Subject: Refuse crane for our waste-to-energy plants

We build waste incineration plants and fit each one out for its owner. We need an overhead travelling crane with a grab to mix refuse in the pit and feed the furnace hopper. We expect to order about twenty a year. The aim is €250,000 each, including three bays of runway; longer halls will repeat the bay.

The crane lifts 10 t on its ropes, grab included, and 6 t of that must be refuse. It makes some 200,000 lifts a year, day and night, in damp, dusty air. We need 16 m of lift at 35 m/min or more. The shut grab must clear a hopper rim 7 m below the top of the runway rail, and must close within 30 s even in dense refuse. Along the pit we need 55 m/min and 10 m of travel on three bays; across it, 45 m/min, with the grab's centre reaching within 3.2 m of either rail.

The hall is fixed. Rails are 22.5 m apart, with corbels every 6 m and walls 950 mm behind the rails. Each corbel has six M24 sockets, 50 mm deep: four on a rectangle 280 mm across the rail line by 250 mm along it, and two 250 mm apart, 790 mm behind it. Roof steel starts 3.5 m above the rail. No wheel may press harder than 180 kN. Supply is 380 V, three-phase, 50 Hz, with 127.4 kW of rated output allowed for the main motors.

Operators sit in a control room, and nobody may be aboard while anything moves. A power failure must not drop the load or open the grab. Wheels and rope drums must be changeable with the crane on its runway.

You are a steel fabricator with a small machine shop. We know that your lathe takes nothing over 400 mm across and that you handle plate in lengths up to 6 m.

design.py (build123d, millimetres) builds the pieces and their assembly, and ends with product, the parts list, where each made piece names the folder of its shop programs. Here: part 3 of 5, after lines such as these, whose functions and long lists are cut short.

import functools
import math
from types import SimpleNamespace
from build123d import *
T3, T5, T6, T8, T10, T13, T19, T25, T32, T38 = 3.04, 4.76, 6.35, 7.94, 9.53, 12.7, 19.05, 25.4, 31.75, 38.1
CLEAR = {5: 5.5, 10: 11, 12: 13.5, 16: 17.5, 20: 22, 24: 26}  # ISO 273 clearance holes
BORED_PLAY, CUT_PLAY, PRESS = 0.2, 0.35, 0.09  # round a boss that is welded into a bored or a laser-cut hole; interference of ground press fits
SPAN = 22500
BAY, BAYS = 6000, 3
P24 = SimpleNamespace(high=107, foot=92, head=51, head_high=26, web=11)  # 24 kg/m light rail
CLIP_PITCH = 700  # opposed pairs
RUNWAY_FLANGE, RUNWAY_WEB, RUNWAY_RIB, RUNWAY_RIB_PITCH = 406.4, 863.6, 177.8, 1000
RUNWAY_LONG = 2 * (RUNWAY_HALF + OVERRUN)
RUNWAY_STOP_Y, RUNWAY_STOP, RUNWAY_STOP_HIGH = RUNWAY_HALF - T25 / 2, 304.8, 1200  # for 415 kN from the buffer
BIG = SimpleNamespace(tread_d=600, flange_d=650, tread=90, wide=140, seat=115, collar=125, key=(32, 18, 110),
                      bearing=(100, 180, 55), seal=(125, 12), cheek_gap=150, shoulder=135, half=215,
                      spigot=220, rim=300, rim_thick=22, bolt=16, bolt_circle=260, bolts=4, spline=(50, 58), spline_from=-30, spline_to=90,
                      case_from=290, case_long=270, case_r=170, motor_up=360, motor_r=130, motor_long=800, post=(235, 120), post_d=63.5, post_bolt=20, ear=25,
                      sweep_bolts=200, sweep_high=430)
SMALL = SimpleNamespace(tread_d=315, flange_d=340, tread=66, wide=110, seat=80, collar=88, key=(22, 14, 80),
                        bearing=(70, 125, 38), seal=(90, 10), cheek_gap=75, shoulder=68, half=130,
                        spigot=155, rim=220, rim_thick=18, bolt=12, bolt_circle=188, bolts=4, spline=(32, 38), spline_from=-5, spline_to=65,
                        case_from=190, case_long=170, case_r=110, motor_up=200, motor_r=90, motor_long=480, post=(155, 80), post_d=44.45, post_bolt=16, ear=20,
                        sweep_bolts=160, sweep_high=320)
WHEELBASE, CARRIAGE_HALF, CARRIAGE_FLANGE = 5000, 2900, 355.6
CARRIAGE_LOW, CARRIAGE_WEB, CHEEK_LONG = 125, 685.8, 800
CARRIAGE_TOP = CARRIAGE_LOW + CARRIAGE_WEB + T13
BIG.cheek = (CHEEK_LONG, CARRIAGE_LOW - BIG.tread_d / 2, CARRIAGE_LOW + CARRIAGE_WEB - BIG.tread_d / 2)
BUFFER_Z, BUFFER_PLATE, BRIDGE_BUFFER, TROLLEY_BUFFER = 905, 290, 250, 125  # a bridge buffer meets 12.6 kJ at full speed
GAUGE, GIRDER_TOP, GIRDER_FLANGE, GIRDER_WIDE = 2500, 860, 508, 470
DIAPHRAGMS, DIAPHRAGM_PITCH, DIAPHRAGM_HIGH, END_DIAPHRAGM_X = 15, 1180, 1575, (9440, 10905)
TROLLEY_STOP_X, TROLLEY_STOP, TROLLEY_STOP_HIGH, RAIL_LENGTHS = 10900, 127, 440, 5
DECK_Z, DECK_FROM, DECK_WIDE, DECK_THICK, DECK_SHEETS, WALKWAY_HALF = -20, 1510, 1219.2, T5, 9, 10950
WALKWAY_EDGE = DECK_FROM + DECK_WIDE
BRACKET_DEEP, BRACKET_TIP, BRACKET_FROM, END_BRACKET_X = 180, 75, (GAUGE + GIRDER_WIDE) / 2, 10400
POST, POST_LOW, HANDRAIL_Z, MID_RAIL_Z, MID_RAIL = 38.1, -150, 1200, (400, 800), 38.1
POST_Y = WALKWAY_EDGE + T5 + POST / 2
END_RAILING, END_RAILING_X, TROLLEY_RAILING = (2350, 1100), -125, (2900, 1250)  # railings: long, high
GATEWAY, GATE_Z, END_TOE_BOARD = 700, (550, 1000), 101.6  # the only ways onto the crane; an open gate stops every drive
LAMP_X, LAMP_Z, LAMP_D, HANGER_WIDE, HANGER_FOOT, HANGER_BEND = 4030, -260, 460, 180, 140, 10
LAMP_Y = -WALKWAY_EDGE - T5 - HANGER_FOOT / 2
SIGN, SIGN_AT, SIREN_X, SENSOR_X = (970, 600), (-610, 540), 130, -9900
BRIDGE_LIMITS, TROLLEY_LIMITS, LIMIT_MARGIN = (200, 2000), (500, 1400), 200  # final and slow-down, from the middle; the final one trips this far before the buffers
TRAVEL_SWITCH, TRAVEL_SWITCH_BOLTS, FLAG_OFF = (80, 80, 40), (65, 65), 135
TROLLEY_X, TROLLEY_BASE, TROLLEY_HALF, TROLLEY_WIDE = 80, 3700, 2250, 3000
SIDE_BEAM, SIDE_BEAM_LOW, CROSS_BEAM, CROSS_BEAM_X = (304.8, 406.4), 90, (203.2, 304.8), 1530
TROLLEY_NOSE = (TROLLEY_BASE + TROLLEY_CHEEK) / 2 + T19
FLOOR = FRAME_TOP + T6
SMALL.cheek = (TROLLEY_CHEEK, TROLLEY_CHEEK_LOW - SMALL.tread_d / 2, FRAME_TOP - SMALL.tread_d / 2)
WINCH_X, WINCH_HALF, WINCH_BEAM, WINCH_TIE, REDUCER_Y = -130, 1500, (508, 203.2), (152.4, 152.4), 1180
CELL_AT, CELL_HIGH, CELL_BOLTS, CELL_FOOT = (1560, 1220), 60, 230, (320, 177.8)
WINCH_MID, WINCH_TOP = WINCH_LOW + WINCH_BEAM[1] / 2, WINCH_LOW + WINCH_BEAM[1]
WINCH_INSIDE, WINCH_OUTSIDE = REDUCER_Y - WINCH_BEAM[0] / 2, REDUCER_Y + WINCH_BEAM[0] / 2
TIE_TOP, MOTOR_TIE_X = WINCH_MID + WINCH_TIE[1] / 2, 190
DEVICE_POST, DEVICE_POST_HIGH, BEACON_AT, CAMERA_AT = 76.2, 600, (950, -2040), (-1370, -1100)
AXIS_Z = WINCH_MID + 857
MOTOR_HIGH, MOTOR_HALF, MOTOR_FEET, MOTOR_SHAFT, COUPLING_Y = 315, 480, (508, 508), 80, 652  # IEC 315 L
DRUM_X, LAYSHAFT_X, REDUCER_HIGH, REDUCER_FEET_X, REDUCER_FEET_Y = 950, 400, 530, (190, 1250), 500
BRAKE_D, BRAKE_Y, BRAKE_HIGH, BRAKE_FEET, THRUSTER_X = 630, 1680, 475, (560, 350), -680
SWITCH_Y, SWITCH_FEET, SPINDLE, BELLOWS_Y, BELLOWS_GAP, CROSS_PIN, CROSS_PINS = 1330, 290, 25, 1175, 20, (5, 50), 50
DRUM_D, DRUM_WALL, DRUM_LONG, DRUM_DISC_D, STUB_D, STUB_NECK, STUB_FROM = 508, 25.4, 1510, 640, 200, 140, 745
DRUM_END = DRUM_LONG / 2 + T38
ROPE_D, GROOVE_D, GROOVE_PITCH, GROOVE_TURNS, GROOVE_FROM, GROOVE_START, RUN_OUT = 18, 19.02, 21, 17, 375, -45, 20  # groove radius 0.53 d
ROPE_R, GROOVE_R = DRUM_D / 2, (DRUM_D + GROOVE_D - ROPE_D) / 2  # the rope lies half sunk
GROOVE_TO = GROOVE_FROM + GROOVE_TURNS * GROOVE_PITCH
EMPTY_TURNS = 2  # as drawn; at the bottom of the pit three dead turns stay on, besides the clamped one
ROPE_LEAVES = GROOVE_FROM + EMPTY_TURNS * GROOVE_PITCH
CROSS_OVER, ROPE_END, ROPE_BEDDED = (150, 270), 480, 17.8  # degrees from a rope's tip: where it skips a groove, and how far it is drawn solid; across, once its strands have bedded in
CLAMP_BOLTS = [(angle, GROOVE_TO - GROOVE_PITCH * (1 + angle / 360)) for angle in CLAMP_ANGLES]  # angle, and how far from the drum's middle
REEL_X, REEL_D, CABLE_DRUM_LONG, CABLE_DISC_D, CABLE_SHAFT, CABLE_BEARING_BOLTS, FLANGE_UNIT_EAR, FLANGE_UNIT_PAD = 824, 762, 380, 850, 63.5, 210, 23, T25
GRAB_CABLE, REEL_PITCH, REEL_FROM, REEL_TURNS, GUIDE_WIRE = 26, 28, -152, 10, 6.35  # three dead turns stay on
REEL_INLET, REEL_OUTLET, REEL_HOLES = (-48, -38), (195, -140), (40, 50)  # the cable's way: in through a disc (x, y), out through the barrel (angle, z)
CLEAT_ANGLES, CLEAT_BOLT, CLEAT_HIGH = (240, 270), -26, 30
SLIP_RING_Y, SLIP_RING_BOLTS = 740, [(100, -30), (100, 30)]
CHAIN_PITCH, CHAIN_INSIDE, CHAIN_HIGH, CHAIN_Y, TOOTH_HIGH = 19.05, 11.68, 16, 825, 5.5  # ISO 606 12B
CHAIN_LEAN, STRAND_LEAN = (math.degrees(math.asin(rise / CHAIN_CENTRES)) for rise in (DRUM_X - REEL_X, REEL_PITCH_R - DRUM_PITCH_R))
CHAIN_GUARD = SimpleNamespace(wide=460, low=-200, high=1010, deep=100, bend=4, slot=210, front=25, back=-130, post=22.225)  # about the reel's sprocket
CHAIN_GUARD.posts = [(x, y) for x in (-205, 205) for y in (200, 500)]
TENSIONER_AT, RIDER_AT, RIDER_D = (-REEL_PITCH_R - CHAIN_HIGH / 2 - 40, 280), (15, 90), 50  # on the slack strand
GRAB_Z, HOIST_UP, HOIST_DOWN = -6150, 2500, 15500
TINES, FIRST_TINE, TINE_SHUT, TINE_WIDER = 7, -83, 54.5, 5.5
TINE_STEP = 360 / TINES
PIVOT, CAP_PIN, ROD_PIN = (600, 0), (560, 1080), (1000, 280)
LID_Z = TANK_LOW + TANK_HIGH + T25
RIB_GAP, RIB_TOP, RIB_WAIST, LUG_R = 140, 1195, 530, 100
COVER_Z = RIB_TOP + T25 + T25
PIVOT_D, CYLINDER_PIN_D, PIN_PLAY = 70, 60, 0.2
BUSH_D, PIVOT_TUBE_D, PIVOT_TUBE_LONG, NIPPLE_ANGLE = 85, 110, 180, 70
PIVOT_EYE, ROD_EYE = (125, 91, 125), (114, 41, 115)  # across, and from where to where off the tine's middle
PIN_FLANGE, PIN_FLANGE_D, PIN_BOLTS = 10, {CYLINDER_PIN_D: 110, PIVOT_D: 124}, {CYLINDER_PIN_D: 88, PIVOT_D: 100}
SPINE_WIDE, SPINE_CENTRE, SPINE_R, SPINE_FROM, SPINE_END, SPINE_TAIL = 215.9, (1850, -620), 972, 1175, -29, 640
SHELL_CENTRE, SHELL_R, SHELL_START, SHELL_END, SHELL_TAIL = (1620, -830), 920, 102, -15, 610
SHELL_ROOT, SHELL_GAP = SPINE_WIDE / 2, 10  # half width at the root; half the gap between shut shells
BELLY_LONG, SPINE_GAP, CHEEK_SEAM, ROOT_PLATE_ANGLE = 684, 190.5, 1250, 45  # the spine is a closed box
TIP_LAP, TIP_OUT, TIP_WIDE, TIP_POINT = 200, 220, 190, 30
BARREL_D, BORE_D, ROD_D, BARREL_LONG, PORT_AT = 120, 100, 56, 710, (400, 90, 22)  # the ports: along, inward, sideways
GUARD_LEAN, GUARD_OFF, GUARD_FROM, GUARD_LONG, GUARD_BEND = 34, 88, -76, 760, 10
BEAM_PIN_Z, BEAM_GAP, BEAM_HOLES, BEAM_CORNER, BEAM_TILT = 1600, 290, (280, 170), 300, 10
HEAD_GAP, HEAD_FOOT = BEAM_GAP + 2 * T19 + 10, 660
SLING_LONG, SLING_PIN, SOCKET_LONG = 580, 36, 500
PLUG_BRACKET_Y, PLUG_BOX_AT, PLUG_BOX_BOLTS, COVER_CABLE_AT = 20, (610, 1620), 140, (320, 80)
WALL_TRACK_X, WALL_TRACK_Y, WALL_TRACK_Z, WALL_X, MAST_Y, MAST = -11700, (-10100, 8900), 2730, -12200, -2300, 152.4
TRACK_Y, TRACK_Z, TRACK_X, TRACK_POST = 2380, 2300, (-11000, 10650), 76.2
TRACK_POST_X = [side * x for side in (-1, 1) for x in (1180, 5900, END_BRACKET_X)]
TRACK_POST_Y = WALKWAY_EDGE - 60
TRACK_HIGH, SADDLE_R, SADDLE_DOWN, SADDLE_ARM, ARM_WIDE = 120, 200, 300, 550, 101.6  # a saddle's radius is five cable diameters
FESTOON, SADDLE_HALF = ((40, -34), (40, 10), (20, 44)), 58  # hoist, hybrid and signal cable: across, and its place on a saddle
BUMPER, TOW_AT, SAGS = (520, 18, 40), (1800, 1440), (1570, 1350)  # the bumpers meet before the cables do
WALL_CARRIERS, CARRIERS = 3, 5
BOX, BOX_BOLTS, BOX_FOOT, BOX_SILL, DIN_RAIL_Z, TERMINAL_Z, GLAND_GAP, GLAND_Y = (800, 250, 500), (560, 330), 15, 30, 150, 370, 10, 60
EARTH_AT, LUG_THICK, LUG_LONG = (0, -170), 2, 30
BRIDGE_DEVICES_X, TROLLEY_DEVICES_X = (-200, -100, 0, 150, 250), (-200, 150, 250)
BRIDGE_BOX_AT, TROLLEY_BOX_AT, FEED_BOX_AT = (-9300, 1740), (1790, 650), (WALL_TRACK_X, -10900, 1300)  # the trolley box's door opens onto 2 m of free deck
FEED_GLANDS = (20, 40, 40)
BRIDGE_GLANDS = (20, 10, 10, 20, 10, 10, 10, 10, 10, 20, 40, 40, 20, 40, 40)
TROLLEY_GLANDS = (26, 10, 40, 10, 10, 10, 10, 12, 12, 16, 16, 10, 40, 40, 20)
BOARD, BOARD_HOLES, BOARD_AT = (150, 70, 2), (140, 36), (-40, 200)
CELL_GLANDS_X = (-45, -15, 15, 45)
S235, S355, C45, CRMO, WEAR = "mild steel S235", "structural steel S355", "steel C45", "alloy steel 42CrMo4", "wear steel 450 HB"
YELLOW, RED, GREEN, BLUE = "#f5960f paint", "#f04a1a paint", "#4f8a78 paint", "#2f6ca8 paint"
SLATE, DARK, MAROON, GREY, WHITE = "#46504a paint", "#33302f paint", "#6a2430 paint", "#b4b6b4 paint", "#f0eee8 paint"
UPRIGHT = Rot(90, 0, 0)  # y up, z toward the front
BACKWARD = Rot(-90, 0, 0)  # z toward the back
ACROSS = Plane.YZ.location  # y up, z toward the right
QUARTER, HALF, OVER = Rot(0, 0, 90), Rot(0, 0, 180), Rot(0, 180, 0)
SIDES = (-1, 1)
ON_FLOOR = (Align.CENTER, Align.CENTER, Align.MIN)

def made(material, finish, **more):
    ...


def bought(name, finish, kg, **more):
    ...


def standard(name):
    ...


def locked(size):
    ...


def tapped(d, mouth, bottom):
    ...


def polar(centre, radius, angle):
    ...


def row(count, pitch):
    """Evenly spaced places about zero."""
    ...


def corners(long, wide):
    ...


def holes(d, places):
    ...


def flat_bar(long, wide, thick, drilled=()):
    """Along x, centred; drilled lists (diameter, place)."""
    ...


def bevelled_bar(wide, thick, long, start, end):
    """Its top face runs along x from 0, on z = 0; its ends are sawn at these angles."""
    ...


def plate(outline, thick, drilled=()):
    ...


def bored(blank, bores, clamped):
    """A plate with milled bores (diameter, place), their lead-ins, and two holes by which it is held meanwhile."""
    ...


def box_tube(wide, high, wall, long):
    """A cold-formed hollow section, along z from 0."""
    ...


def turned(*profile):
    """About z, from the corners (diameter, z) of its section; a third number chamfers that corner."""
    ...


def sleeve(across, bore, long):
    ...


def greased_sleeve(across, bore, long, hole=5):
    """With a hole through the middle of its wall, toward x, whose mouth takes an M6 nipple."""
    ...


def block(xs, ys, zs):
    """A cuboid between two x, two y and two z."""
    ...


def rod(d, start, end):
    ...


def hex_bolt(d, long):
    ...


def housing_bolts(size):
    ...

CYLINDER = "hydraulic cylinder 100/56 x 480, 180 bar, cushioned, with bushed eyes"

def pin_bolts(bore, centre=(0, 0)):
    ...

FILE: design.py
# ---------------------------------------------------------------- tines

SHELL_ROOT_AT = polar(SHELL_CENTRE, SHELL_R, SHELL_START)
SHELL_KNEE = polar(SHELL_CENTRE, SHELL_R, SHELL_END)
SHELL_TIP = polar(SHELL_KNEE, SHELL_TAIL, SHELL_END - 90)
SPINE_TOP = SPINE_CENTRE[1] + SPINE_R
SPINE_TIP = polar(polar(SPINE_CENTRE, SPINE_R, SPINE_END), SPINE_TAIL, SPINE_END - 90)
BELLY_ANGLE = SHELL_START - 90  # the belly runs on into the shells without a kink, and is butt-welded to them
BELLY_FROM = polar(SHELL_ROOT_AT, -BELLY_LONG, BELLY_ANGLE)
BELLY_SEAM = polar(SHELL_ROOT_AT, (CHEEK_SEAM - SHELL_ROOT_AT[0]) / math.cos(math.radians(BELLY_ANGLE)), BELLY_ANGLE)
ROOT_PLATE = ((SPINE_TOP - BELLY_FROM[1]) / math.sin(math.radians(ROOT_PLATE_ANGLE)), ROOT_PLATE_ANGLE - BELLY_ANGLE - 90, ROOT_PLATE_ANGLE - 90)  # long, bevels
NOSE_PLATE = ((Vector(SPINE_TIP) - Vector(SHELL_TIP)).dot(Vector(polar((0, 0), 1, SHELL_END))), 0, SPINE_END - SHELL_END)


@made(S355, RED)
def make_tine_cheek():
    with BuildPart() as side:
        with BuildSketch():
            with BuildLine():
                heel = CenterArc(PIVOT, LUG_R, 130, 140)
                eye = CenterArc(ROD_PIN, SPINE_TOP - ROD_PIN[1], 90, 35)
                Polyline(heel @ 1, BELLY_FROM, BELLY_SEAM, (CHEEK_SEAM, SPINE_TOP), eye @ 0)
                Line(eye @ 1, heel @ 0)
            make_face()
        extrude(amount=T8 / 2, both=True)
        for at, eye_size in ((PIVOT, PIVOT_EYE), (ROD_PIN, ROD_EYE)):
            with Locations(at):
                Hole((eye_size[0] + CUT_PLAY) / 2)
    return side.part


@made(WEAR, RED)
def make_cheek_tail():
    """The spine's side beyond the pins, where a thinner plate will do; butt-welded to the cheek."""
    with BuildPart() as side:
        with BuildSketch():
            with BuildLine():
                belly = CenterArc(SHELL_CENTRE, SHELL_R, SHELL_END, SHELL_START - SHELL_END)
                back = CenterArc(SPINE_CENTRE, SPINE_R, SPINE_END, 90 - SPINE_END)
                Polyline(belly @ 1, BELLY_SEAM, (CHEEK_SEAM, SPINE_TOP), back @ 1)
                Polyline(back @ 0, SPINE_TIP, SHELL_TIP, belly @ 0)
            make_face()
        extrude(amount=T5 / 2, both=True)
    return side.part


@made(S355, RED)
def make_root_plate():
    """Shuts the spine, and sheds what falls on it."""
    return bevelled_bar(SPINE_GAP, T5, *ROOT_PLATE)


@made(S355, RED)
def make_nose_plate():
    return bevelled_bar(SPINE_GAP, T13, *NOSE_PLATE)


@made(S355, RED)
def make_tine_back():
    mid = SPINE_R + T6 / 2
    with BuildPart() as strip:
        with BuildLine():
            crown = Line((SPINE_FROM, SPINE_CENTRE[1] + mid), polar(SPINE_CENTRE, mid, 90))
            bow = JernArc(crown @ 1, (1, 0), mid, SPINE_END - 90)
            PolarLine(bow @ 1, SPINE_TAIL, SPINE_END - 90)
        with BuildSketch(Plane.YZ.offset(SPINE_FROM)), Locations((SPINE_CENTRE[1] + mid, 0)):
            Rectangle(T6, SPINE_WIDE)
        sweep()
    return strip.part


@made(S355, RED)
def make_tine_belly():
    return flat_bar(BELLY_LONG, SPINE_WIDE, T6)


def shell_half(side):
    """Rolled plate on one side of the spine. Its edge follows the plane in which it meets its neighbour when the grab is shut."""
    with BuildLine() as line:
        ThreePointArc(*[polar(SHELL_CENTRE, SHELL_R - T6 / 2, angle) for angle in (SHELL_END, 45, SHELL_START)])
        PolarLine(polar(SHELL_CENTRE, SHELL_R - T6 / 2, SHELL_END), SHELL_TAIL, SHELL_END - 90)
    wedge = math.tan(math.radians(TINE_STEP / 2))
    meeting = Plane((*polar(PIVOT, -PIVOT[0], TINE_SHUT), -side * SHELL_GAP), z_dir=(*polar((0, 0), wedge, TINE_SHUT), -side))
    shoulder = Plane((SHELL_ROOT_AT[0], 0, side * SHELL_ROOT), z_dir=(1, 0, -side))
    beyond = [cut * block(row(2, 8000), row(2, 8000), (-3000, 0)) for cut in (meeting, shoulder)]
    skins = [Face.extrude(edge, (0, 0, side * SHELL_R)).cut(*beyond).face() for edge in line.edges()]
    with BuildPart() as shell:
        for skin in skins:
            thicken(skin, amount=T6 / 2, both=True)
    return shell.part


@made(WEAR, RED)
def make_left_shell():
    return shell_half(1)


@made(WEAR, RED)
def make_right_shell():
    return shell_half(-1)


@made(WEAR, MAROON)
def make_tine_tip():
    half, point = TIP_WIDE / 2, TIP_POINT / 2
    return plate([(-TIP_LAP, -half), (0, -half), (TIP_OUT, -point), (TIP_OUT, point), (0, half), (-TIP_LAP, half)], T19)


def tine_eye(size, bore):
    across, start, end = size
    with BuildPart() as eye:
        add(sleeve(across, bore, end - start))
        with Locations(*[(*at, end - start) for at in pin_bolts(bore)]):
            Hole(5, 20)
    return eye.part


@made(S355, RED)
def make_pivot_eye():
    return tine_eye(PIVOT_EYE, PIVOT_D)


@made(S355, RED)
def make_rod_eye():
    return tine_eye(ROD_EYE, CYLINDER_PIN_D)


def flanged_pin(bore, grip):
    """Its flange bears on z = 0."""
    d, flange = bore - PIN_PLAY, PIN_FLANGE_D[bore]
    with BuildPart() as pin:
        add(turned((0, -PIN_FLANGE), (flange, -PIN_FLANGE, 1), (flange, 0), (d, 0), (d, grip + 2, 2), (0, grip + 2)))
        with Locations(*pin_bolts(bore)):
            Hole(CLEAR[10] / 2)
    return pin.part


@made(CRMO, "steel")
def make_pivot_pin():
    return flanged_pin(PIVOT_D, 2 * PIVOT_EYE[2])


@made(CRMO, "steel")
def make_cap_pin():
    return flanged_pin(CYLINDER_PIN_D, RIB_GAP + 2 * T10)


@made(CRMO, "steel")
def make_rod_pin():
    return flanged_pin(CYLINDER_PIN_D, 2 * ROD_EYE[2])


@locked("M10x20")
def make_pin_bolt():
    return hex_bolt(10, 20)


@bought(CYLINDER, RED, 38)
def make_cylinder_barrel():
    """About the cap pin, along x; the ports look toward -y."""
    along, inward, _ = PORT_AT
    with BuildPart() as barrel:
        Cylinder(55, RIB_GAP - 2)
        add(rod(80, (0, 0, 0), (60, 0, 0)))
        add(rod(BARREL_D, (58, 0, 0), (BARREL_LONG, 0, 0)))
        add(block((along - 30, along + 30), (-inward, -40), row(2, 84)))
        add(rod(20, (90, -68, 0), (BARREL_LONG - 60, -68, 0)))  # the pipes to both ends
        Hole(CYLINDER_PIN_D / 2)
        add([rod(BORE_D, (90, 0, 0), (BARREL_LONG - 70, 0, 0)), rod(ROD_D + 0.1, (100, 0, 0), (BARREL_LONG, 0, 0))], mode=Mode.SUBTRACT)
    return barrel.part


@bought(CYLINDER, "chrome", 20)
def make_cylinder_rod():
    """About the rod pin, with its piston toward -x."""
    with BuildPart() as piston_rod:
        Cylinder(55, 2 * ROD_EYE[1] - 2)
        add(rod(ROD_D, (0, 0, 0), (-720, 0, 0)))
        add(rod(BORE_D - 0.1, (-703, 0, 0), (-773, 0, 0)))
        Hole(CYLINDER_PIN_D / 2)
    return piston_rod.part


# ---------------------------------------------------------------- suspension

@made(S355, RED)
def make_head_lug():
    foot = COVER_Z - BEAM_PIN_Z
    with BuildPart() as lug:
        with BuildSketch():
            with BuildLine():
                crown = CenterArc((0, 0), LUG_R, 35, 110)
                Polyline(crown @ 1, (-HEAD_FOOT / 2, foot + 40), (-HEAD_FOOT / 2, foot), (HEAD_FOOT / 2, foot), (HEAD_FOOT / 2, foot + 40), crown @ 0)
            make_face()
        extrude(amount=T19 / 2, both=True)
        with Locations(*pin_bolts(PIVOT_D)):
            Hole(5)
    return bored(lug.part, [(PIVOT_D, (0, 0))], [(x, foot + 90) for x in row(2, 400)])


@made(S355, RED)
def make_beam_plate():
    """Its lower corners meet the cover at the end of its tilt."""
    tilt = math.radians(BEAM_TILT)
    low = -(BEAM_PIN_Z - COVER_Z - BEAM_CORNER * math.sin(tilt)) / math.cos(tilt)
    x, z = BEAM_HOLES
    half = [(80, -110), (BEAM_CORNER - 70, low), (BEAM_CORNER, low), (x - 60, -20), (x + 60, z - 20), (x + 60, z + 25), (x + 25, z + 55), (100, z + 80)]
    blank = plate([*half, *[(-u, v) for u, v in reversed(half)]], T19, holes(SLING_PIN, [(-x, z), (x, z)]))
    return bored(blank, [(PIVOT_TUBE_D + BORED_PLAY, (0, 0))], [(u, -150) for u in row(2, 400)])


@made(S355, RED)
def make_beam_tube():
    return greased_sleeve(PIVOT_TUBE_D, PIVOT_D, HEAD_GAP - 2)


@made(CRMO, "steel")
def make_beam_pin():
    return flanged_pin(PIVOT_D, HEAD_GAP + 2 * T19)


@bought("grade 80 chain sling 22 mm, 15 t, with a clevis shackle at each end", MAROON, 8)
def make_chain_sling():
    with BuildPart() as link:
        with BuildSketch(Plane.XZ):
            SlotOverall(110, 76, rotation=90)
            SlotOverall(66, 32, rotation=90, mode=Mode.SUBTRACT)
        extrude(amount=11, both=True)
        chamfer(link.faces().filter_by(Axis.Y).edges(), 6)
    with BuildPart() as clevis:
        with BuildSketch(Plane.YZ), Locations((0, -35)):
            RectangleRounded(68, 171, 25, align=(Align.CENTER, Align.MIN))
            Rectangle(T19 + 3, 147, align=(Align.CENTER, Align.MIN), mode=Mode.SUBTRACT)
        extrude(amount=14, both=True)
        add(rod(SLING_PIN - 0.2, (0, -42, 0), (0, 42, 0)))
    with BuildPart() as sling:
        add([clevis.part, Pos(0, 0, SLING_LONG) * OVER * clevis.part])
        add([Pos(0, 0, SLING_LONG / 2 + z) * Rot(0, 0, 90 * k) * link.part for k, z in enumerate(row(5, 70))])
    return sling.part


@bought("wedge socket EN 13411-6 for 18 mm rope, with eye", RED, 14)
def make_wedge_socket():
    with BuildPart() as socket:
        with BuildSketch(Plane.XZ):
            Polygon((-45, 90), (45, 90), (85, 190), (35, SOCKET_LONG), (-35, SOCKET_LONG), (-85, 190), align=None)
        extrude(amount=30, both=True)
        with BuildSketch(Plane.XZ):
            with Locations((0, 45)):
                SlotOverall(180, 88, rotation=90)
            Circle(SLING_PIN / 2, mode=Mode.SUBTRACT)
        extrude(amount=T19 / 2, both=True)
    return socket.part


@made(S355, RED)
def make_plug_bracket():
    x, z = PLUG_BOX_AT
    return plate([(340, COVER_Z), (490, COVER_Z), (680, 1400), (810, 1700), (780, 1780), (400, 1780)], T10, holes(CLEAR[10] + 1, [(x + u, z) for u in row(2, PLUG_BOX_BOLTS)]))


@bought("terminal box with 63 A socket, strain relief and tilt sensor", RED, 7, material="aluminium",
        threads=[tapped(10, (x, 0, 0), (x, 20, 0)) for x in row(2, PLUG_BOX_BOLTS)])
def make_plug_box():
    with BuildPart() as box:
        add(block(row(2, 220), (0, 130), row(2, 220)))
        add([rod(90, (0, 65, 110), (0, 65, 190)), rod(55, (0, 65, 190), (0, 65, 290))])
        add([rod(10, (x, 0, 0), (x, 20, 0)) for x in row(2, PLUG_BOX_BOLTS)], mode=Mode.SUBTRACT)
    return box.part


@locked("M10x25")
def make_plug_box_bolt():
    return hex_bolt(10, 25)


# ---------------------------------------------------------------- festoons and electrics

def ipe_120(long):
    with BuildPart() as beam:
        with BuildSketch(Plane.YZ):
            Rectangle(64, TRACK_HIGH, align=(Align.CENTER, Align.MIN))
            with Locations((-22.2, TRACK_HIGH / 2), (22.2, TRACK_HIGH / 2)):
                Rectangle(40, TRACK_HIGH - 2 * 6.3, mode=Mode.SUBTRACT)
        extrude(amount=long / 2, both=True)
    return beam.part


@bought("festoon track IPE 120, 19 m", DARK, 198)
def make_wall_track():
    return ipe_120(WALL_TRACK_Y[1] - WALL_TRACK_Y[0])


@bought("festoon track IPE 120, 21.65 m", DARK, 225)
def make_bridge_track():
    return ipe_120(TRACK_X[1] - TRACK_X[0])


def saddle():
    with BuildPart() as piece:
        with BuildSketch(Plane.XZ):
            Circle(SADDLE_R)
            Rectangle(2 * SADDLE_R, SADDLE_R, align=(Align.CENTER, Align.MIN), mode=Mode.INTERSECT)
        extrude(amount=SADDLE_HALF, both=True)
        long, wide, high = BUMPER
        add([block(row(2, long), (side * SADDLE_HALF, side * (SADDLE_HALF + wide)), (0, high)) for side in SIDES])
    return piece.part


@bought("festoon cable carrier for IPE 120, saddle 400, with bumpers", DARK, 18)
def make_cable_carrier():
    """z = 0 is the underside of the track."""
    half = SADDLE_HALF
    with BuildPart() as carrier:
        with Locations((0, 0, -SADDLE_DOWN)):
            add(saddle())
        for side in SIDES:
            add(block(row(2, 180), (side * half, side * (half + 6)), (-SADDLE_DOWN, 70)))
            add([rod(50, (x, side * 12, 31.3), (x, side * half, 31.3)) for x in row(2, 110)])  # running wheels
            add(block(row(2, 160), (side * 32.2, side * half), (-20, 5)))  # side guides
        add(block(row(2, 180), row(2, 2 * half), (-25, -0.3)))  # against lifting
    return carrier.part


@bought("festoon end clamp, saddle 400, with bumpers", DARK, 9, threads=[tapped(16, (0, 0, 0), (0, 0, 30))])
def make_end_saddle():
    with BuildPart() as clamp:
        add(saddle())
        add(block(row(2, 50), row(2, 2 * SADDLE_HALF + 12), (0, SADDLE_R + 56)))
        add(block(row(2, 50), row(2, 2 * SADDLE_HALF), (SADDLE_R, SADDLE_R + 46)), mode=Mode.SUBTRACT)
        add(rod(16, (0, 0, 0), (0, 0, 30)), mode=Mode.SUBTRACT)
    return clamp.part


@locked("M16x40")
def make_saddle_bolt():
    return hex_bolt(16, 40)


def saddle_arm(long):
    """About its hole, reaching toward -x."""
    with BuildPart() as arm:
        add(block((50 - long, 50), row(2, ARM_WIDE), (-T19, 0)))
        Hole(CLEAR[16] / 2)
    return arm.part


@made(S235, YELLOW)
def make_saddle_arm():
    return saddle_arm(SADDLE_ARM)


@made(S235, YELLOW)
def make_tow_arm():
    return saddle_arm(TRACK_Y - TOW_AT[1] + 100)

@made(S235, YELLOW)
def make_tow_post():
    return box_tube(TRACK_POST, TRACK_POST, T6, TRACK_Z - SADDLE_DOWN - T19 - GIRDER_TOP - P24.high - FLOOR)


@made(S235, YELLOW)
def make_tow_mast():
    return box_tube(MAST, MAST, T6, WALL_TRACK_Z - SADDLE_DOWN - T19 - CARRIAGE_TOP)


@made(S235, YELLOW)
def make_track_post():
    return box_tube(TRACK_POST, TRACK_POST, 4, TRACK_Z + TRACK_HIGH - DECK_Z)


@made(S235, YELLOW)
def make_track_arm():
    return box_tube(TRACK_POST, 38.1, 4, TRACK_POST_Y - TRACK_Y + 100)


@made(S235, SLATE)
def make_wall_bracket():
    return box_tube(TRACK_POST, TRACK_POST, 4, WALL_TRACK_X - WALL_X + 50)


def gland_d(d):
    return 1.4 * d + 12


def gland_x(glands):
    rooms = [gland_d(d) + GLAND_GAP for d in glands]
    return [sum(rooms[:k]) + (room - sum(rooms)) / 2 for k, room in enumerate(rooms)]


def junction_box(glands):
    """Open toward -y, with cable glands in its roof and a terminal rail under them."""
    wide, deep, high = BOX
    with BuildPart() as box:
        Box(wide, deep, high, align=ON_FLOOR)
        add([block((x - 30, x + 30), row(2, BOX_BOLTS[1] + 40), (0, BOX_FOOT)) for x in row(2, BOX_BOLTS[0])])
        add(block(row(2, wide - 6), (-deep / 2, deep / 2 - 3), (BOX_SILL, high - 3)), mode=Mode.SUBTRACT)
        add(block(row(2, sum(gland_d(d) + GLAND_GAP for d in glands)), (GLAND_Y - 35, deep / 2 - 3), (TERMINAL_Z - 70, TERMINAL_Z)))
        for x, d in zip(gland_x(glands), glands):
            add(rod(gland_d(d), (x, GLAND_Y, high), (x, GLAND_Y, high + 25)))
            add(rod(d + 1, (x, GLAND_Y, high - 3), (x, GLAND_Y, high + 25)), mode=Mode.SUBTRACT)
        with Locations(*corners(*BOX_BOLTS)):
            Hole(CLEAR[10] / 2)
    return box.part


def din_rail():
    return block(row(2, 600), (BOX[1] / 2 - 10.5, BOX[1] / 2 - 3), (DIN_RAIL_Z - 17.5, DIN_RAIL_Z + 17.5))  # EN 60715, 35 x 7.5


ENCLOSURE = "junction box 800 x 500 x 250 IP65 with door, glands, terminal rail and emergency stop button"
BOARD_SCREWS = [(x, BOARD_AT[0], BOARD_AT[1] + z) for x, z in corners(*BOARD_HOLES)]


@bought(ENCLOSURE, GREY, 24)
def make_feed_box():
    return junction_box(FEED_GLANDS)


@bought(ENCLOSURE, GREY, 27)
def make_bridge_box():
    with BuildPart() as box:
        add([junction_box(BRIDGE_GLANDS), din_rail()])
    return box.part


@bought(ENCLOSURE, GREY, 28, threads=[tapped(3, at, (at[0], at[1] + 8, at[2])) for at in BOARD_SCREWS])
def make_trolley_box():
    with BuildPart() as box:
        add([junction_box(TROLLEY_GLANDS), din_rail()])
        for x, y, z in BOARD_SCREWS:
            add(rod(7, (x, y, z), (x, BOX[1] / 2 - 3, z)))
            add(rod(3, (x, y, z), (x, y + 8, z)), mode=Mode.SUBTRACT)
        for x in CELL_GLANDS_X:
            add(rod(18, (x, BOARD_AT[0] - 6, BOX[2]), (x, BOARD_AT[0] - 6, BOX[2] + 20)))
            add(rod(7, (x, BOARD_AT[0] - 6, BOX[2] - 3), (x, BOARD_AT[0] - 6, BOX[2] + 20)), mode=Mode.SUBTRACT)
    return box.part


@bought(ENCLOSURE, GREY, 6)
def make_box_door():
    wide, deep, high = BOX
    with BuildPart() as door:  # drawn shut, without its hinges, gasket and lock
        add(block(row(2, wide), (-deep / 2 - 3, -deep / 2), (BOX_SILL - 5, high)))
        add([rod(24, (280, -deep / 2, 400), (280, -deep / 2 - 25, 400)), rod(44, (280, -deep / 2 - 25, 400), (280, -deep / 2 - 40, 400))])
    return door.part


def rail_device(wide, deep=120, high=130):
    """Clips over the 35 mm rail, whose back is y = 0."""
    with BuildPart() as device:
        add(block(row(2, wide), (-deep, 0), row(2, high)))
        add(block(row(2, wide), (-7.5, 0), row(2, 35)), mode=Mode.SUBTRACT)
    return device.part


@bought("Profinet switch with two fibre ports 24 V 6 W, DIN rail clip", BLUE, 0.6, material="aluminium")
def make_network_switch():
    return rail_device(60)


@bought("power supply 380 V to 24 V 10 A, DIN rail clip", GREY, 1.1, material="aluminium")
def make_power_supply():
    return rail_device(80)


@bought("three-pole circuit breaker 380 V C6, DIN rail clip", WHITE, 0.4, material="PA6 V0")
def make_circuit_breaker():
    return rail_device(54, 75, 90)


@bought("Profinet remote I/O 24 V 8 W with a fibre and an RJ45 port, and encoder, thermal and switch inputs, DIN rail clip", BLUE, 0.5, material="PA6 V0")
def make_remote_io():
    return rail_device(100)


@bought("two-channel safety relay 24 V 3 W, DIN rail clip", YELLOW, 0.3, material="PA6 V0")
def make_safety_relay():
    return rail_device(45)


@bought("weighing transmitter 24 V 4 W, 10 V excitation, 4-20 mA output, with overload relay, DIN rail clip", GREY, 0.3, material="PA6 V0")
def make_weighing_transmitter():
    return rail_device(45)


def box_base(long):
    return flat_bar(long, 406.4, T13, holes(10, [*corners(*BOX_BOLTS), EARTH_AT]))


@made(S235, YELLOW)
def make_box_base():
    return box_base(2 * (WALL_TRACK_X - WALL_X))


@made(S235, YELLOW)
def make_trolley_box_base():
    return box_base(BOX_BOLTS[0] + 80)


@bought("earth lug DIN 46234 10-35", "zinc steel", 0.02, material="copper")
def make_earth_lug():
    """Its barrel points to -x."""
    with BuildPart() as lug:
        add([rod(20, (0, 0, 0), (0, 0, LUG_THICK)), block((-LUG_LONG, 0), row(2, 12), (0, LUG_THICK)), block((-LUG_LONG, -17), row(2, 12), (0, 12))])
        Hole(5.25)
    return lug.part


@locked("M10x12")
def make_earth_screw():
    return hex_bolt(10, 12)


@locked("M10x25")
def make_box_bolt():
    return hex_bolt(10, 25)


@made("FR4", "green plastic")
def make_summing_board():
    """Joins the four load cells into one bridge signal."""
    with BuildPart() as board:
        Box(*BOARD, align=ON_FLOOR)
        with Locations(*corners(*BOARD_HOLES)):
            Hole(1.6)
    return board.part


@standard("ISO7045 M3x8")
def make_board_screw():
    return turned((0, -8), (3, -8), (3, 0), (5.6, 0), (5.6, 2.4, 1.2), (0, 2.4))


# ---------------------------------------------------------------- places

def on_barrel(across, angle, z):
    """On a drum's outside: y along its axis, z outward."""
    return Rot(0, 0, angle) * Pos(across / 2, 0, z) * ACROSS


TIP_PLACE = Pos(*SHELL_TIP) * Rot(0, 0, SHELL_END - 90) * Pos(0, -T6 - T19 / 2) * UPRIGHT
CRANE = Pos(0, 0, -GRAB_Z - (TIP_PLACE * make_tine_tip()).bounding_box().min.Y)  # z = 0 is the top of the waste in a full pit
ENDS = [CRANE * turn * Pos(-SPAN / 2, 0, 0) for turn in (Rot(), HALF)]  # left, right; x points inboard
END_TIPS = [end * Rot(0, 0, side * 90) for end in ENDS for side in SIDES]  # x points along the rail, to each of its ends
SUPPORTS = row(BAYS + 1, BAY)
RUNWAY_RIBS = [*[((T10 + RUNWAY_RIB) / 2, y) for y in row(BAYS * BAY // RUNWAY_RIB_PITCH + 1, RUNWAY_RIB_PITCH) if y not in SUPPORTS],
               *corners(T10 + RUNWAY_RIB, RUNWAY_LONG - 60)]
GIRDERS = [CRANE * turn * Pos(0, GAUGE / 2, 0) for turn in (HALF, Rot())]  # near, far; y points outboard
RAIL_DIAPHRAGM_X = row(DIAPHRAGMS + 1, DIAPHRAGM_PITCH) + row(2, END_DIAPHRAGM_X[0] + END_BRACKET_X)  # midway between the diaphragms
WALKWAYS = [CRANE * HALF, CRANE]
TROLLEY = CRANE * Pos(TROLLEY_X, 0, GIRDER_TOP + P24.high)
TROLLEY_ENDS = [TROLLEY * HALF, TROLLEY]
END_RAILINGS = [end * Pos(END_RAILING_X, y, CARRIAGE_TOP) for end in ENDS for y in row(2, END_RAILING[0] + GATEWAY)]
GATE_SWITCHES = [end * Pos(END_RAILING_X, GATEWAY / 2, CARRIAGE_TOP + sum(GATE_Z) / 2) for end in ENDS]
TROLLEY_RAILINGS = [end * Pos(TROLLEY_HALF - 35, 0, FLOOR) for end in TROLLEY_ENDS]
WINCH = TROLLEY * Pos(WINCH_X, 0, 0)
WINCHES, WINCH_NAMES = [WINCH, WINCH * HALF], ("right", "left")
DRUMS = [winch * Pos(DRUM_X, 0, AXIS_Z) * BACKWARD for winch in WINCHES]  # z points to the plummer block
GROOVES = [WINCH * Pos(x, 0, AXIS_Z) * BACKWARD for x in (DRUM_X, -DRUM_X)]  # both pay out on the right
ROPE_CLAMPS = [drum * on_barrel(DRUM_D, angle, side * z) for drum in GROOVES for side in SIDES for angle, z in CLAMP_BOLTS]
DRUM_COUPLINGS = [drum * Pos(0, 0, -DRUM_END) * OVER for drum in DRUMS]
COUPLINGS = [winch * Pos(0, -COUPLING_Y, AXIS_Z) * UPRIGHT * QUARTER for winch in WINCHES]
HOODS = [winch * Pos(0, -MOTOR_HALF, AXIS_Z) * UPRIGHT for winch in WINCHES]
REDUCERS = [winch * Pos(0, -REDUCER_Y, AXIS_Z) * UPRIGHT for winch in WINCHES]
BRAKES = [winch * Pos(0, -BRAKE_Y, AXIS_Z - BRAKE_HIGH) for winch in WINCHES]
SWITCHES = [winch * Pos(DRUM_X, SWITCH_Y, AXIS_Z) * UPRIGHT for winch in WINCHES]
CELLS = [winch * Pos(CELL_AT[0], side * CELL_AT[1], FLOOR + T25) for winch in WINCHES for side in SIDES]
REEL = WINCH * Pos(REEL_X, 0, WINCH_MID) * BACKWARD
CLEATS = [REEL * on_barrel(REEL_D, angle, REEL_OUTLET[1]) for angle in CLEAT_ANGLES]
CHAIN = WINCH * Pos(REEL_X, CHAIN_Y, WINCH_MID) * UPRIGHT * Rot(0, 0, -CHAIN_LEAN)  # y points to the drum, z to the reel
TENSIONER = CHAIN * Rot(0, 0, -STRAND_LEAN) * Pos(*TENSIONER_AT, CHAIN_GUARD.back)
REEL_ENDS = [REEL * turn * Pos(0, 0, FLANGE_UNIT_PAD - WINCH_INSIDE) for turn in (Rot(), OVER)]
SLIP_RING_PLACE = WINCH * Pos(REEL_X, SLIP_RING_Y, WINCH_MID) * UPRIGHT
DEVICE_POSTS = [WINCH * Pos(*BEACON_AT, TIE_TOP + T6), WINCH * Pos(*CAMERA_AT, WINCH_TOP)]

# Axles, the two driven ones first; z points inboard
BRIDGE_AXLES = [end * Pos(0, side * way * WHEELBASE / 2, BIG.tread_d / 2) * ACROSS for side in SIDES for end, way in zip(ENDS, (1, -1))]
TROLLEY_AXLES = [TROLLEY * Pos(x, 0, SMALL.tread_d / 2) * turn * Pos(0, GAUGE / 2, 0) * UPRIGHT for x in row(2, TROLLEY_BASE) for turn in (HALF, Rot())]
BRIDGE_SWEEPS = [tip * Pos(CARRIAGE_HALF, 0, 0) * ACROSS for tip in END_TIPS]  # z points ahead
TROLLEY_SWEEPS = [end * Pos(TROLLEY_NOSE, y, 0) * ACROSS for end in TROLLEY_ENDS for y in row(2, GAUGE)]

GRAB = CRANE * Pos(TROLLEY_X + WINCH_X + ROPE_R, 0, GRAB_Z)
TINE_PLANES = [GRAB * Rot(0, 0, FIRST_TINE + k * TINE_STEP) * UPRIGHT for k in range(TINES)]  # x outward, y up
CYLINDER_LEAN = Rot(0, 0, math.degrees(math.atan2(ROD_PIN[1] - CAP_PIN[1], ROD_PIN[0] - CAP_PIN[0])))
BARRELS = [tine * Pos(*CAP_PIN) * CYLINDER_LEAN for tine in TINE_PLANES]
GUARDS = [tine * Pos(*polar(CAP_PIN, GUARD_OFF, GUARD_LEAN)) * Rot(0, 0, GUARD_LEAN - 90) * UPRIGHT for tine in TINE_PLANES]  # z points inward
PIVOT_PINS = [tine * Pos(*PIVOT, -PIVOT_EYE[2]) for tine in TINE_PLANES]
ROD_PINS = [tine * Pos(*ROD_PIN, -ROD_EYE[2]) for tine in TINE_PLANES]
CAP_PINS = [tine * Pos(*CAP_PIN, -RIB_GAP / 2 - T10) for tine in TINE_PLANES]
PIVOT_TUBES = [tine * Pos(*PIVOT) * Rot(0, 0, NIPPLE_ANGLE) for tine in TINE_PLANES]  # x points to the grease nipple
BEAM_TUBE = GRAB * Pos(0, 0, BEAM_PIN_Z) * UPRIGHT * QUARTER
BEAM_PIN = GRAB * Pos(0, -HEAD_GAP / 2 - T19, BEAM_PIN_Z) * BACKWARD
PINS = [*[pin for pins in zip(PIVOT_PINS, ROD_PINS, CAP_PINS) for pin in zip(pins, (PIVOT_D, CYLINDER_PIN_D, CYLINDER_PIN_D))], (BEAM_PIN, PIVOT_D)]
SLINGS = [GRAB * Pos(x, y, BEAM_PIN_Z + BEAM_HOLES[1]) for x in (BEAM_HOLES[0], -BEAM_HOLES[0]) for y in row(2, BEAM_GAP + T19)]
PLUG_BOX = GRAB * Pos(PLUG_BOX_AT[0], PLUG_BRACKET_Y + T10 / 2, PLUG_BOX_AT[1])

FEED_BOX = CRANE * Pos(FEED_BOX_AT)
BRIDGE_BOX = CRANE * Pos(*BRIDGE_BOX_AT, DECK_Z + T13) * HALF
TROLLEY_BOX = TROLLEY * Pos(*TROLLEY_BOX_AT, FLOOR + T13)
BOXES = [FEED_BOX, BRIDGE_BOX, TROLLEY_BOX]
RAIL_DEVICES = [box * Pos(x, BOX[1] / 2 - 3, DIN_RAIL_Z) for box, places in ((BRIDGE_BOX, BRIDGE_DEVICES_X), (TROLLEY_BOX, TROLLEY_DEVICES_X)) for x in places]
EARTHS = [*[box * Pos(*EARTH_AT) for box in BOXES], WINCH * Pos(WINCH_HALF + T13, REDUCER_Y, WINCH_MID) * ACROSS]  # the last bridges the load cells
BRIDGE_TRAVEL, TROLLEY_REACH = RUNWAY_STOP_Y - CARRIAGE_HALF - T32 - BRIDGE_BUFFER, TROLLEY_STOP_X - TROLLEY_NOSE - TROLLEY_BUFFER
TRAVEL_SWITCHES = [frame * Pos(0, y, -T10) * OVER for frame, (final, slow) in (
    (ENDS[0] * Pos(FLAG_OFF, 0, CARRIAGE_LOW - T13), BRIDGE_LIMITS), (TROLLEY * Pos(0, GAUGE / 2 + FLAG_OFF, SIDE_BEAM_LOW) * QUARTER, TROLLEY_LIMITS))
    for y in (-slow, -final, final, slow)]
MID_RAIL_Y = POST_Y + POST / 2 + T5
STRAPS = [walkway * Pos(x, MID_RAIL_Y + T6, sum(MID_RAIL_Z) / 2) * HALF * UPRIGHT for walkway, x in zip(WALKWAYS, (-SIREN_X, SENSOR_X))]

# Saddles of each festoon, from the fixed end to the towed one; x runs along the track
WALL_ANCHOR, ANCHOR, TOW_X = WALL_TRACK_Y[0] - 200, min(TRACK_POST_X) + (TRACK_POST + ARM_WIDE) / 2, TROLLEY_X + TOW_AT[0]
WALL_SADDLES = [CRANE * Pos(WALL_TRACK_X, WALL_ANCHOR + (MAST_Y - WALL_ANCHOR) * k / (WALL_CARRIERS + 1), WALL_TRACK_Z - SADDLE_DOWN) * QUARTER for k in range(WALL_CARRIERS + 2)]
SADDLES = [CRANE * Pos(ANCHOR + (TOW_X - ANCHOR) * k / (CARRIERS + 1), TRACK_Y, TRACK_Z - SADDLE_DOWN) for k in range(CARRIERS + 2)]
END_SADDLES = [WALL_SADDLES[0], WALL_SADDLES[-1], SADDLES[0], SADDLES[-1]]


def either_side(axles, z):
    """The two places z from each wheel's middle, facing away from it."""
    return [axle_place * turn * Pos(0, 0, z) for axle_place in axles for turn in (Rot(), OVER)]


def bolt_rings(axles, size):
    return [side * Pos(*at) for side in either_side(axles, size.cheek_gap + T19 + size.rim_thick) for at in housing_bolts(size)]


def clips(size, half):
    """Along y, in pairs across a rail."""
    return [Pos(0, y, 0) * turn * Pos(size.foot / 2, 0, 0) for y in row(int((2 * half - 100) / CLIP_PITCH) + 1, CLIP_PITCH) for turn in (Rot(), HALF)]


# ---------------------------------------------------------------- ropes, cables and hoses

def spot(frame, *at):
    return [round(v, 7) for v in (frame * Pos(*at)).position] if at else spot(frame, 0, 0, 0)


def heading(frame, *way):
    return [round(v, 10) for v in ((frame * Pos(*way)).position - frame.position).normalized()]


def station(body, frame, at, way):
    return [body, spot(frame, *at), heading(frame, *way)]


def lead(body, frame, d, *bends):
    """Stations of a cable that is clipped along straight runs, with each corner rounded to 3.5 diameters."""
    points = [Vector(point) for point in bends]
    ways = [(b - a).normalized() for a, b in zip(points, points[1:])]
    stops = [(points[0], ways[0])]
    for corner, before, after in zip(points[1:], ways, ways[1:]):
        back = 3.5 * d * math.tan(math.radians(before.get_angle(after)) / 2)
        stops += [(corner - before * back, before), (corner + after * back, after)]
    return [station(body, frame, at, way) for at, way in [*stops, (points[-1], ways[-1])]]


def cable(d, *runs, finish="black rubber"):
    return {"d": d, "finish": finish, "through": [stop for run in runs for stop in run]}


def wraps(body, frame, radius, start, pitch, first, last):
    """Turns on a drum, between two angles."""
    return [station(body, frame, (*polar((0, 0), radius, angle), start + pitch * angle / 360), (*polar((0, 0), math.tau * radius, angle + 90), pitch))
            for angle in range(first, last + 1, 30)]


def loop_r(d):
    return SADDLE_R + d / 2 + 6


def festoon(saddles, bodies, sag, d, y):
    """Over each saddle and down into a loop, as far as the crown of the last one."""
    r, stops = loop_r(d), []
    for k, (at, body) in enumerate(zip(saddles, bodies)):
        stops += [station(body, at, (-r, y, 0), UP), station(body, at, (0, y, r), RIGHT)]
        if k + 1 < len(saddles):
            half = (saddles[k + 1].position - at.position).length / 2
            stops += [station(body, at, (r, y, 0), DOWN), station(body, at, (half, y, -sag), RIGHT)]
    return stops


def tow_ropes(saddles, bodies, sag):
    """From bumper to bumper, and shorter than the loops, so that no cable tows a carrier."""
    x, y, half = BUMPER[0] / 2 - 20, SADDLE_HALF + BUMPER[1] / 2, (saddles[1].position - saddles[0].position).length / 2
    return [cable(6, [station(body, at, (x, y, 0), DOWN), station(body, at, (half, y, 120 - sag), RIGHT), station(next_body, next_at, (-x, y, 0), UP)], finish="steel")
            for at, next_at, body, next_body in zip(saddles, saddles[1:], bodies, bodies[1:])]


WALL_FESTOON = (WALL_SADDLES, ["runway", *[f"carrier {n + 1}" for n in range(WALL_CARRIERS)], "bridge"], SAGS[0])
BRIDGE_FESTOON = (SADDLES, ["bridge", *[f"carrier {n + 1 + WALL_CARRIERS}" for n in range(CARRIERS)], "trolley"], SAGS[1])


def switch_links(body, switches):
    """The travel switches' cable is looped on from one to the next."""
    face = TRAVEL_SWITCH[1] / 2
    return [cable(10, [station(body, a, (0, face, 15), BACK), station(body, b, (0, -face, 15), BACK)]) for a, b in zip(switches, switches[1:])]


def ropes():
    """Four ropes 6 x 19 IWRC. Each winds on from its clamped end to its free leg."""
    out, wound = [], GROOVE_TURNS - EMPTY_TURNS - 1
    for k, sling in enumerate(SLINGS):
        body, drum, side = f"{WINCH_NAMES[k // 2]} drum", GROOVES[k // 2], SIDES[k % 2]
        socket, plumb = spot(sling, 0, 0, SLING_LONG + SOCKET_LONG), spot(drum, ROPE_R, 0, 0)
        lean = round(math.degrees(math.atan2(plumb[0] - socket[0], plumb[2] - socket[2])))
        top, last = spot(drum, *polar((0, 0), ROPE_R, lean), side * (ROPE_LEAVES - GROOVE_PITCH * lean / 360)), 360 * wound + lean
        way, start, pitch = list((Vector(socket) - Vector(top)).normalized()), side * (GROOVE_TO - GROOVE_PITCH), -side * GROOVE_PITCH
        turns = [wraps(body, drum, ROPE_R, start, pitch, *angles) for angles in ((ROPE_END, last - 15), (last, last))]
        out += [cable(ROPE_D, [["trolley", top, way], ["beam", socket, way]], finish="blackened steel"), cable(ROPE_D, *turns, finish="blackened steel")]
    return out


def bridge_terminal(k):
    return (BRIDGE_BOX_AT[0] - gland_x(BRIDGE_GLANDS)[k], BRIDGE_BOX_AT[1] - GLAND_Y, DECK_Z + T13 + TERMINAL_Z)


def supply_cables():
    """From the feed box over the wall's festoon to the bridge box, and from there over the bridge's to the trolley box."""
    out = []
    for k, (d, place) in enumerate(FESTOON):
        (x, y, z), track, drop, apart = bridge_terminal(-4 - k), WALL_TRACK_X - place, MAST_Y + loop_r(d), 45 * k
        feed, lane = [(gland_x(FEED_GLANDS)[-1 - k], GLAND_Y, high) for high in (TERMINAL_Z, BOX[2] + 60)], 70 - apart - SPAN / 2
        out.append(cable(d, lead("runway", FEED_BOX, d, *feed), festoon(*WALL_FESTOON, d, place), lead(
            "bridge", CRANE, d, (track, drop, WALL_TRACK_Z - SADDLE_DOWN), (track, drop, 1310 - apart), (lane, drop, 1310 - apart),
            (lane, drop, CARRIAGE_TOP + 22), (lane, 1570 + apart, 900), (x, y, 900 + apart), (x, y, z))))
        (x, y, z), track, rise, lane, deck = bridge_terminal(-1 - k), TRACK_Y + place, ANCHOR - loop_r(d), -10000 - apart, DECK_Z + d / 2 + 1
        gland, crown = (TROLLEY_BOX_AT[0] + gland_x(TROLLEY_GLANDS)[k - 3], TROLLEY_BOX_AT[1] + GLAND_Y), TRACK_Z - SADDLE_DOWN + loop_r(d) - GIRDER_TOP - P24.high
        out.append(cable(d, lead("bridge", CRANE, d, (x, y, z), (x, y, 700 + apart), (lane, y, 700 + apart), (lane, y, deck), (lane, track, deck), (rise, track, deck), (rise, track, 1500)),
                         festoon(*BRIDGE_FESTOON, d, place),
                         lead("trolley", TROLLEY, d, (TOW_AT[0] + 30, track, crown), (gland[0], track, crown), (*gland, crown), (*gland, FLOOR + T13 + TERMINAL_Z))))
    return [*out, *tow_ropes(*WALL_FESTOON), *tow_ropes(*BRIDGE_FESTOON)]


def bridge_cables():
    beside, top = DECK_FROM + 20, GIRDER_TOP + 25

    def by_carriage(k, side, slot, onward):
        """Along the far girder's web, and up onto an end carriage; onward gives the rest of the way from the cable's lane there."""
        (x, y, z), level, rise, lane = bridge_terminal(k), 270 + 26 * k, side * (10890 - 25 * slot), side * (SPAN / 2 - 205 + 20 * slot)
        start = [(x, y, z), (x, y, 640), (x, beside, 640), (x, beside, level), (rise, beside, level), (rise, beside, top), (lane, beside, top)]
        return cable(BRIDGE_GLANDS[k], lead("bridge", CRANE, BRIDGE_GLANDS[k], *start, *onward(lane)))

    def to_near_side(k, side, slot, y, *rest):
        x, low = side * (10895 + 15 * slot), DECK_Z + BRIDGE_GLANDS[k] / 2 + 1
        return by_carriage(k, side, slot, lambda lane: [(lane, -beside, top), (x, -beside, top), (x, -beside, low), (x, y, low), (rest[0][0], y, low), *rest])

    motor_x, motor_z = SPAN / 2 - BIG.case_from - BIG.case_long - 150, BIG.tread_d / 2 + BIG.motor_up - BIG.motor_r - 70
    edge, deck, out = 30 - WALKWAY_EDGE, DECK_Z + 6, []
    for k, side in ((3, -1), (0, 1)):
        x, gate = side * (LAMP_X + 130), (side * (SPAN / 2 - END_RAILING_X - POST), -side * GATEWAY / 2)
        out += [to_near_side(k, side, 0, -WHEELBASE / 2, (side * motor_x, -WHEELBASE / 2, motor_z)),
                to_near_side(k + 1, side, 1, edge, (x, edge, 100), (x, LAMP_Y, 100), (x, LAMP_Y, LAMP_Z - 170), (side * (LAMP_X + 75), LAMP_Y, LAMP_Z - 170)),
                by_carriage(k + 2, side, 2, lambda lane: [(lane, gate[1], CARRIAGE_TOP + 6), (*gate, CARRIAGE_TOP + 6), (*gate, CARRIAGE_TOP + sum(GATE_Z) / 2 - 45)])]
    out.append(to_near_side(6, -1, 3, edge - 12, (SIREN_X + 33, edge - 12, 520), (SIREN_X + 33, -MID_RAIL_Y - T6, 520)))
    face, final, low = FLAG_OFF + TRAVEL_SWITCH[0] / 2 - SPAN / 2, BRIDGE_LIMITS[0], CARRIAGE_LOW - T13 - T10 - 15
    out.append(by_carriage(7, -1, 4, lambda lane: [(lane, final, top + 30), (face + 60, final, top + 30), (face + 60, final, low), (face, final, low)]))
    x, y, z = bridge_terminal(8)
    out.append(cable(10, lead("bridge", CRANE, 10, (x, y, z), (x, y, 640), (x, beside + 40, 640), (SENSOR_X, beside + 40, 640), (SENSOR_X, beside + 40, deck),
                              (SENSOR_X, -edge, deck), (SENSOR_X, -edge, 470), (SENSOR_X + 100, -edge, 470), (SENSOR_X + 100, MID_RAIL_Y + 60, 470),
                              (SENSOR_X, MID_RAIL_Y + 60, 470), (SENSOR_X, MID_RAIL_Y + 60, 545))))
    return out + switch_links("bridge", TRAVEL_SWITCHES[:4])


def trolley_cables():
    box_x, box_z, row_y = TROLLEY_BOX_AT[0] - WINCH_X, FLOOR + T13, TROLLEY_BOX_AT[1] + GLAND_Y

    def rising(k, high):
        return [(box_x + gland_x(TROLLEY_GLANDS)[k], row_y, z) for z in (box_z + TERMINAL_Z, high)]

    def under_drum(k, high, x, *rest):
        return cable(TROLLEY_GLANDS[k], lead("trolley", WINCH, TROLLEY_GLANDS[k], *rising(k, high), (x, row_y, high), *rest))

    def by_deck(d, start, n, side, slot, x, y, *rest):
        """Down beside the winch frame, across on the cross beam if need be, and along a side deck under the winch beam to x, y."""
        (x0, _, high), gap, back, lane, low = start[-1], WINCH_HALF + 40, 800 + 14 * n, side * (1000 + 10 * slot), FLOOR + d / 2 + 1
        across = [(gap, back, 380 - 20 * slot), (gap, -back, 380 - 20 * slot)] if side < 0 else []
        return cable(d, lead("trolley", WINCH, d, *start, (x0, back, high), (gap, back, high), *across, (gap, side * back, low), (gap, lane, low), (x, lane, low), (x, y, low), *rest))

    def on_deck(k, *way):
        return by_deck(TROLLEY_GLANDS[k], rising(k, 1110), k - 3, *way)

    outside, (camera_x, camera_y), (beacon_x, beacon_y), final = WINCH_OUTSIDE + 40, CAMERA_AT, BEACON_AT, TROLLEY_LIMITS[0] - WINCH_X
    out = [under_drum(0, 1140, REEL_X, (REEL_X, row_y, WINCH_MID + 130)),
           under_drum(1, 1170, 500, (500, 300, 1170), (500, 300, AXIS_Z), (380, 300, AXIS_Z), (380, 200, AXIS_Z)),
           under_drum(2, 1210, 380, (380, 120, 1210), (380, 120, AXIS_Z - 60)),
           on_deck(3, -1, 3, camera_x, -outside, (camera_x, -outside, 1600), (camera_x, camera_y - 50, 1600)),
           on_deck(4, -1, 4, beacon_x, -outside, *[(beacon_x, y, z) for y, z in ((-outside, 785), (-2140, 785), (-2140, 1460), (beacon_y - 55, 1460))]),
           on_deck(11, 1, 3, final, 1560, (final, 1560, 65), (final, GAUGE / 2 + FLAG_OFF + TRAVEL_SWITCH[0] / 2, 65))]
    for k, side in enumerate(SIDES):
        x, y = side * DRUM_X, side * (SWITCH_Y + 170)
        out.append(on_deck(5 + k, side, 0, x, y, (x, y, AXIS_Z), (x, side * (SWITCH_Y + 110), AXIS_Z)))
        x, y = side * (200 - THRUSTER_X), side * outside
        out.append(on_deck(7 + k, side, 1, x, y, (x, y, 1440), (x, side * BRAKE_Y, 1440), (side * (105 - THRUSTER_X), side * BRAKE_Y, 1440)))
        x, y = -TROLLEY_BASE / 2 - WINCH_X, side * (GAUGE / 2 - SMALL.case_from - SMALL.case_long - 150)
        out.append(on_deck(9 + k, side, 2, -1250, y, (-1250, y, 90), (x, y, 90), (x, y, SMALL.tread_d / 2 + SMALL.motor_up - SMALL.motor_r - 70)))
    y, edge = BOARD_AT[0] - 6, BOARD[1] / 2 - 4
    for n, (gland, (end, side)) in enumerate(zip(CELL_GLANDS_X, corners(2, 2))):
        start, cell_y, cell_z = [(box_x + gland, TROLLEY_BOX_AT[1] + y, z) for z in (box_z + BOARD_AT[1] + edge, 1140)], side * CELL_AT[1], FLOOR + T25 + 20
        out.append(by_deck(6, start, 9 + n, side, 5 + n // 2, end * 1410, cell_y, (end * 1480, cell_y, cell_z), (end * (CELL_AT[0] - 30), cell_y, cell_z)))
    x, transmitter = CELL_GLANDS_X[2], TROLLEY_DEVICES_X[0]
    out.append(cable(6, lead("trolley", TROLLEY_BOX, 6, (x, y, BOARD_AT[1] - edge), (x, y, 110), (transmitter, y, 110), (transmitter, BOX[1] / 2 - 123, 110))))
    return out + switch_links("trolley", TRAVEL_SWITCHES[4:])


def box_wiring():
    """From each device on a rail up to the terminals."""
    tops = (65, 45, 65, 65, 65, 65, 65, 65)
    bodies = ["bridge"] * len(BRIDGE_DEVICES_X) + ["trolley"] * len(TROLLEY_DEVICES_X)
    return [cable(6, lead(body, at, 6, (0, -60, top), (0, -60, TERMINAL_Z - 70 - DIN_RAIL_Z))) for body, at, top in zip(bodies, RAIL_DEVICES, tops)]


def earth_wires():
    """35 mm2, from each box's earth stud to the steelwork under it, and from the trolley's to the winch frame."""
    wall, (x, y), cap = BOX[1] / 2, EARTH_AT, WINCH_HALF + T13 + 6
    runs = [lead(body, box, 8, (x - 120, -wall, 6), (x - 120, y, 6), (x - LUG_LONG, y, 6)) for body, box in zip(("runway", "bridge", "trolley"), BOXES)]
    x, y = cap + 180, REDUCER_Y - 120
    runs.append(lead("trolley", WINCH, 8, *[(*at, WINCH_MID) for at in ((x, TROLLEY_BOX_AT[1] + wall), (x, y), (cap, y), (cap, REDUCER_Y - LUG_LONG))]))
    return [cable(8, run, finish="#8fb020 plastic") for run in runs]


def grab_cables():
    (angle, z), radius = REEL_OUTLET, (REEL_D + GRAB_CABLE) / 2
    lead_in = [station("cable reel", REEL, at, way) for at, way in (
        ((*REEL_INLET, SLIP_RING_Y - 245), DOWN), ((*REEL_INLET, CABLE_DRUM_LONG / 2 - 60), DOWN),
        ((*polar((0, 0), REEL_D / 2 - 110, angle - 20), z), (*polar((0, 0), 1, angle + 20), 0)),
        ((*polar((0, 0), (REEL_D - T10) / 2, angle), z), (*polar((0, 0), 1, angle + 42), 0)),
        ((*polar((0, 0), radius + 24, angle + 16), z), (*polar((0, 0), 1, angle + 106), 0)))]
    top, plug = Vector(spot(REEL, radius, 0, REEL_FROM + REEL_PITCH * REEL_TURNS)), Vector(spot(PLUG_BOX, 0, 65, 290))
    way = (plug - top).normalized()
    bow = [["grab", list(plug - way * up + Vector(0, aside, 0)), list(way)] for up, aside in ((1500, 0), (750, 370))]  # 200 of slack, for tilt and the reel's lead
    (x, y), box_low = COVER_CABLE_AT, PLUG_BOX_AT[1] - 110
    return [cable(GRAB_CABLE, lead_in, wraps("cable reel", REEL, radius, z, 0, *CLEAT_ANGLES), wraps("cable reel", REEL, radius, REEL_FROM, REEL_PITCH, 330, 360 * REEL_TURNS)),
            cable(GRAB_CABLE, [["trolley", list(top), list(way)], *bow, ["grab", list(plug), list(DOWN)]]),
            cable(22, lead("grab", GRAB, 22, (560, y, box_low), (560, y, 1400), (x, y, 1400), (x, y, LID_Z + 380), (230, y, LID_Z + 380))),
            cable(10, lead("grab", GRAB, 10, (200, 0, LID_Z + 380), (200, -290, LID_Z + 380), (200, -290, LID_Z + 190)))]
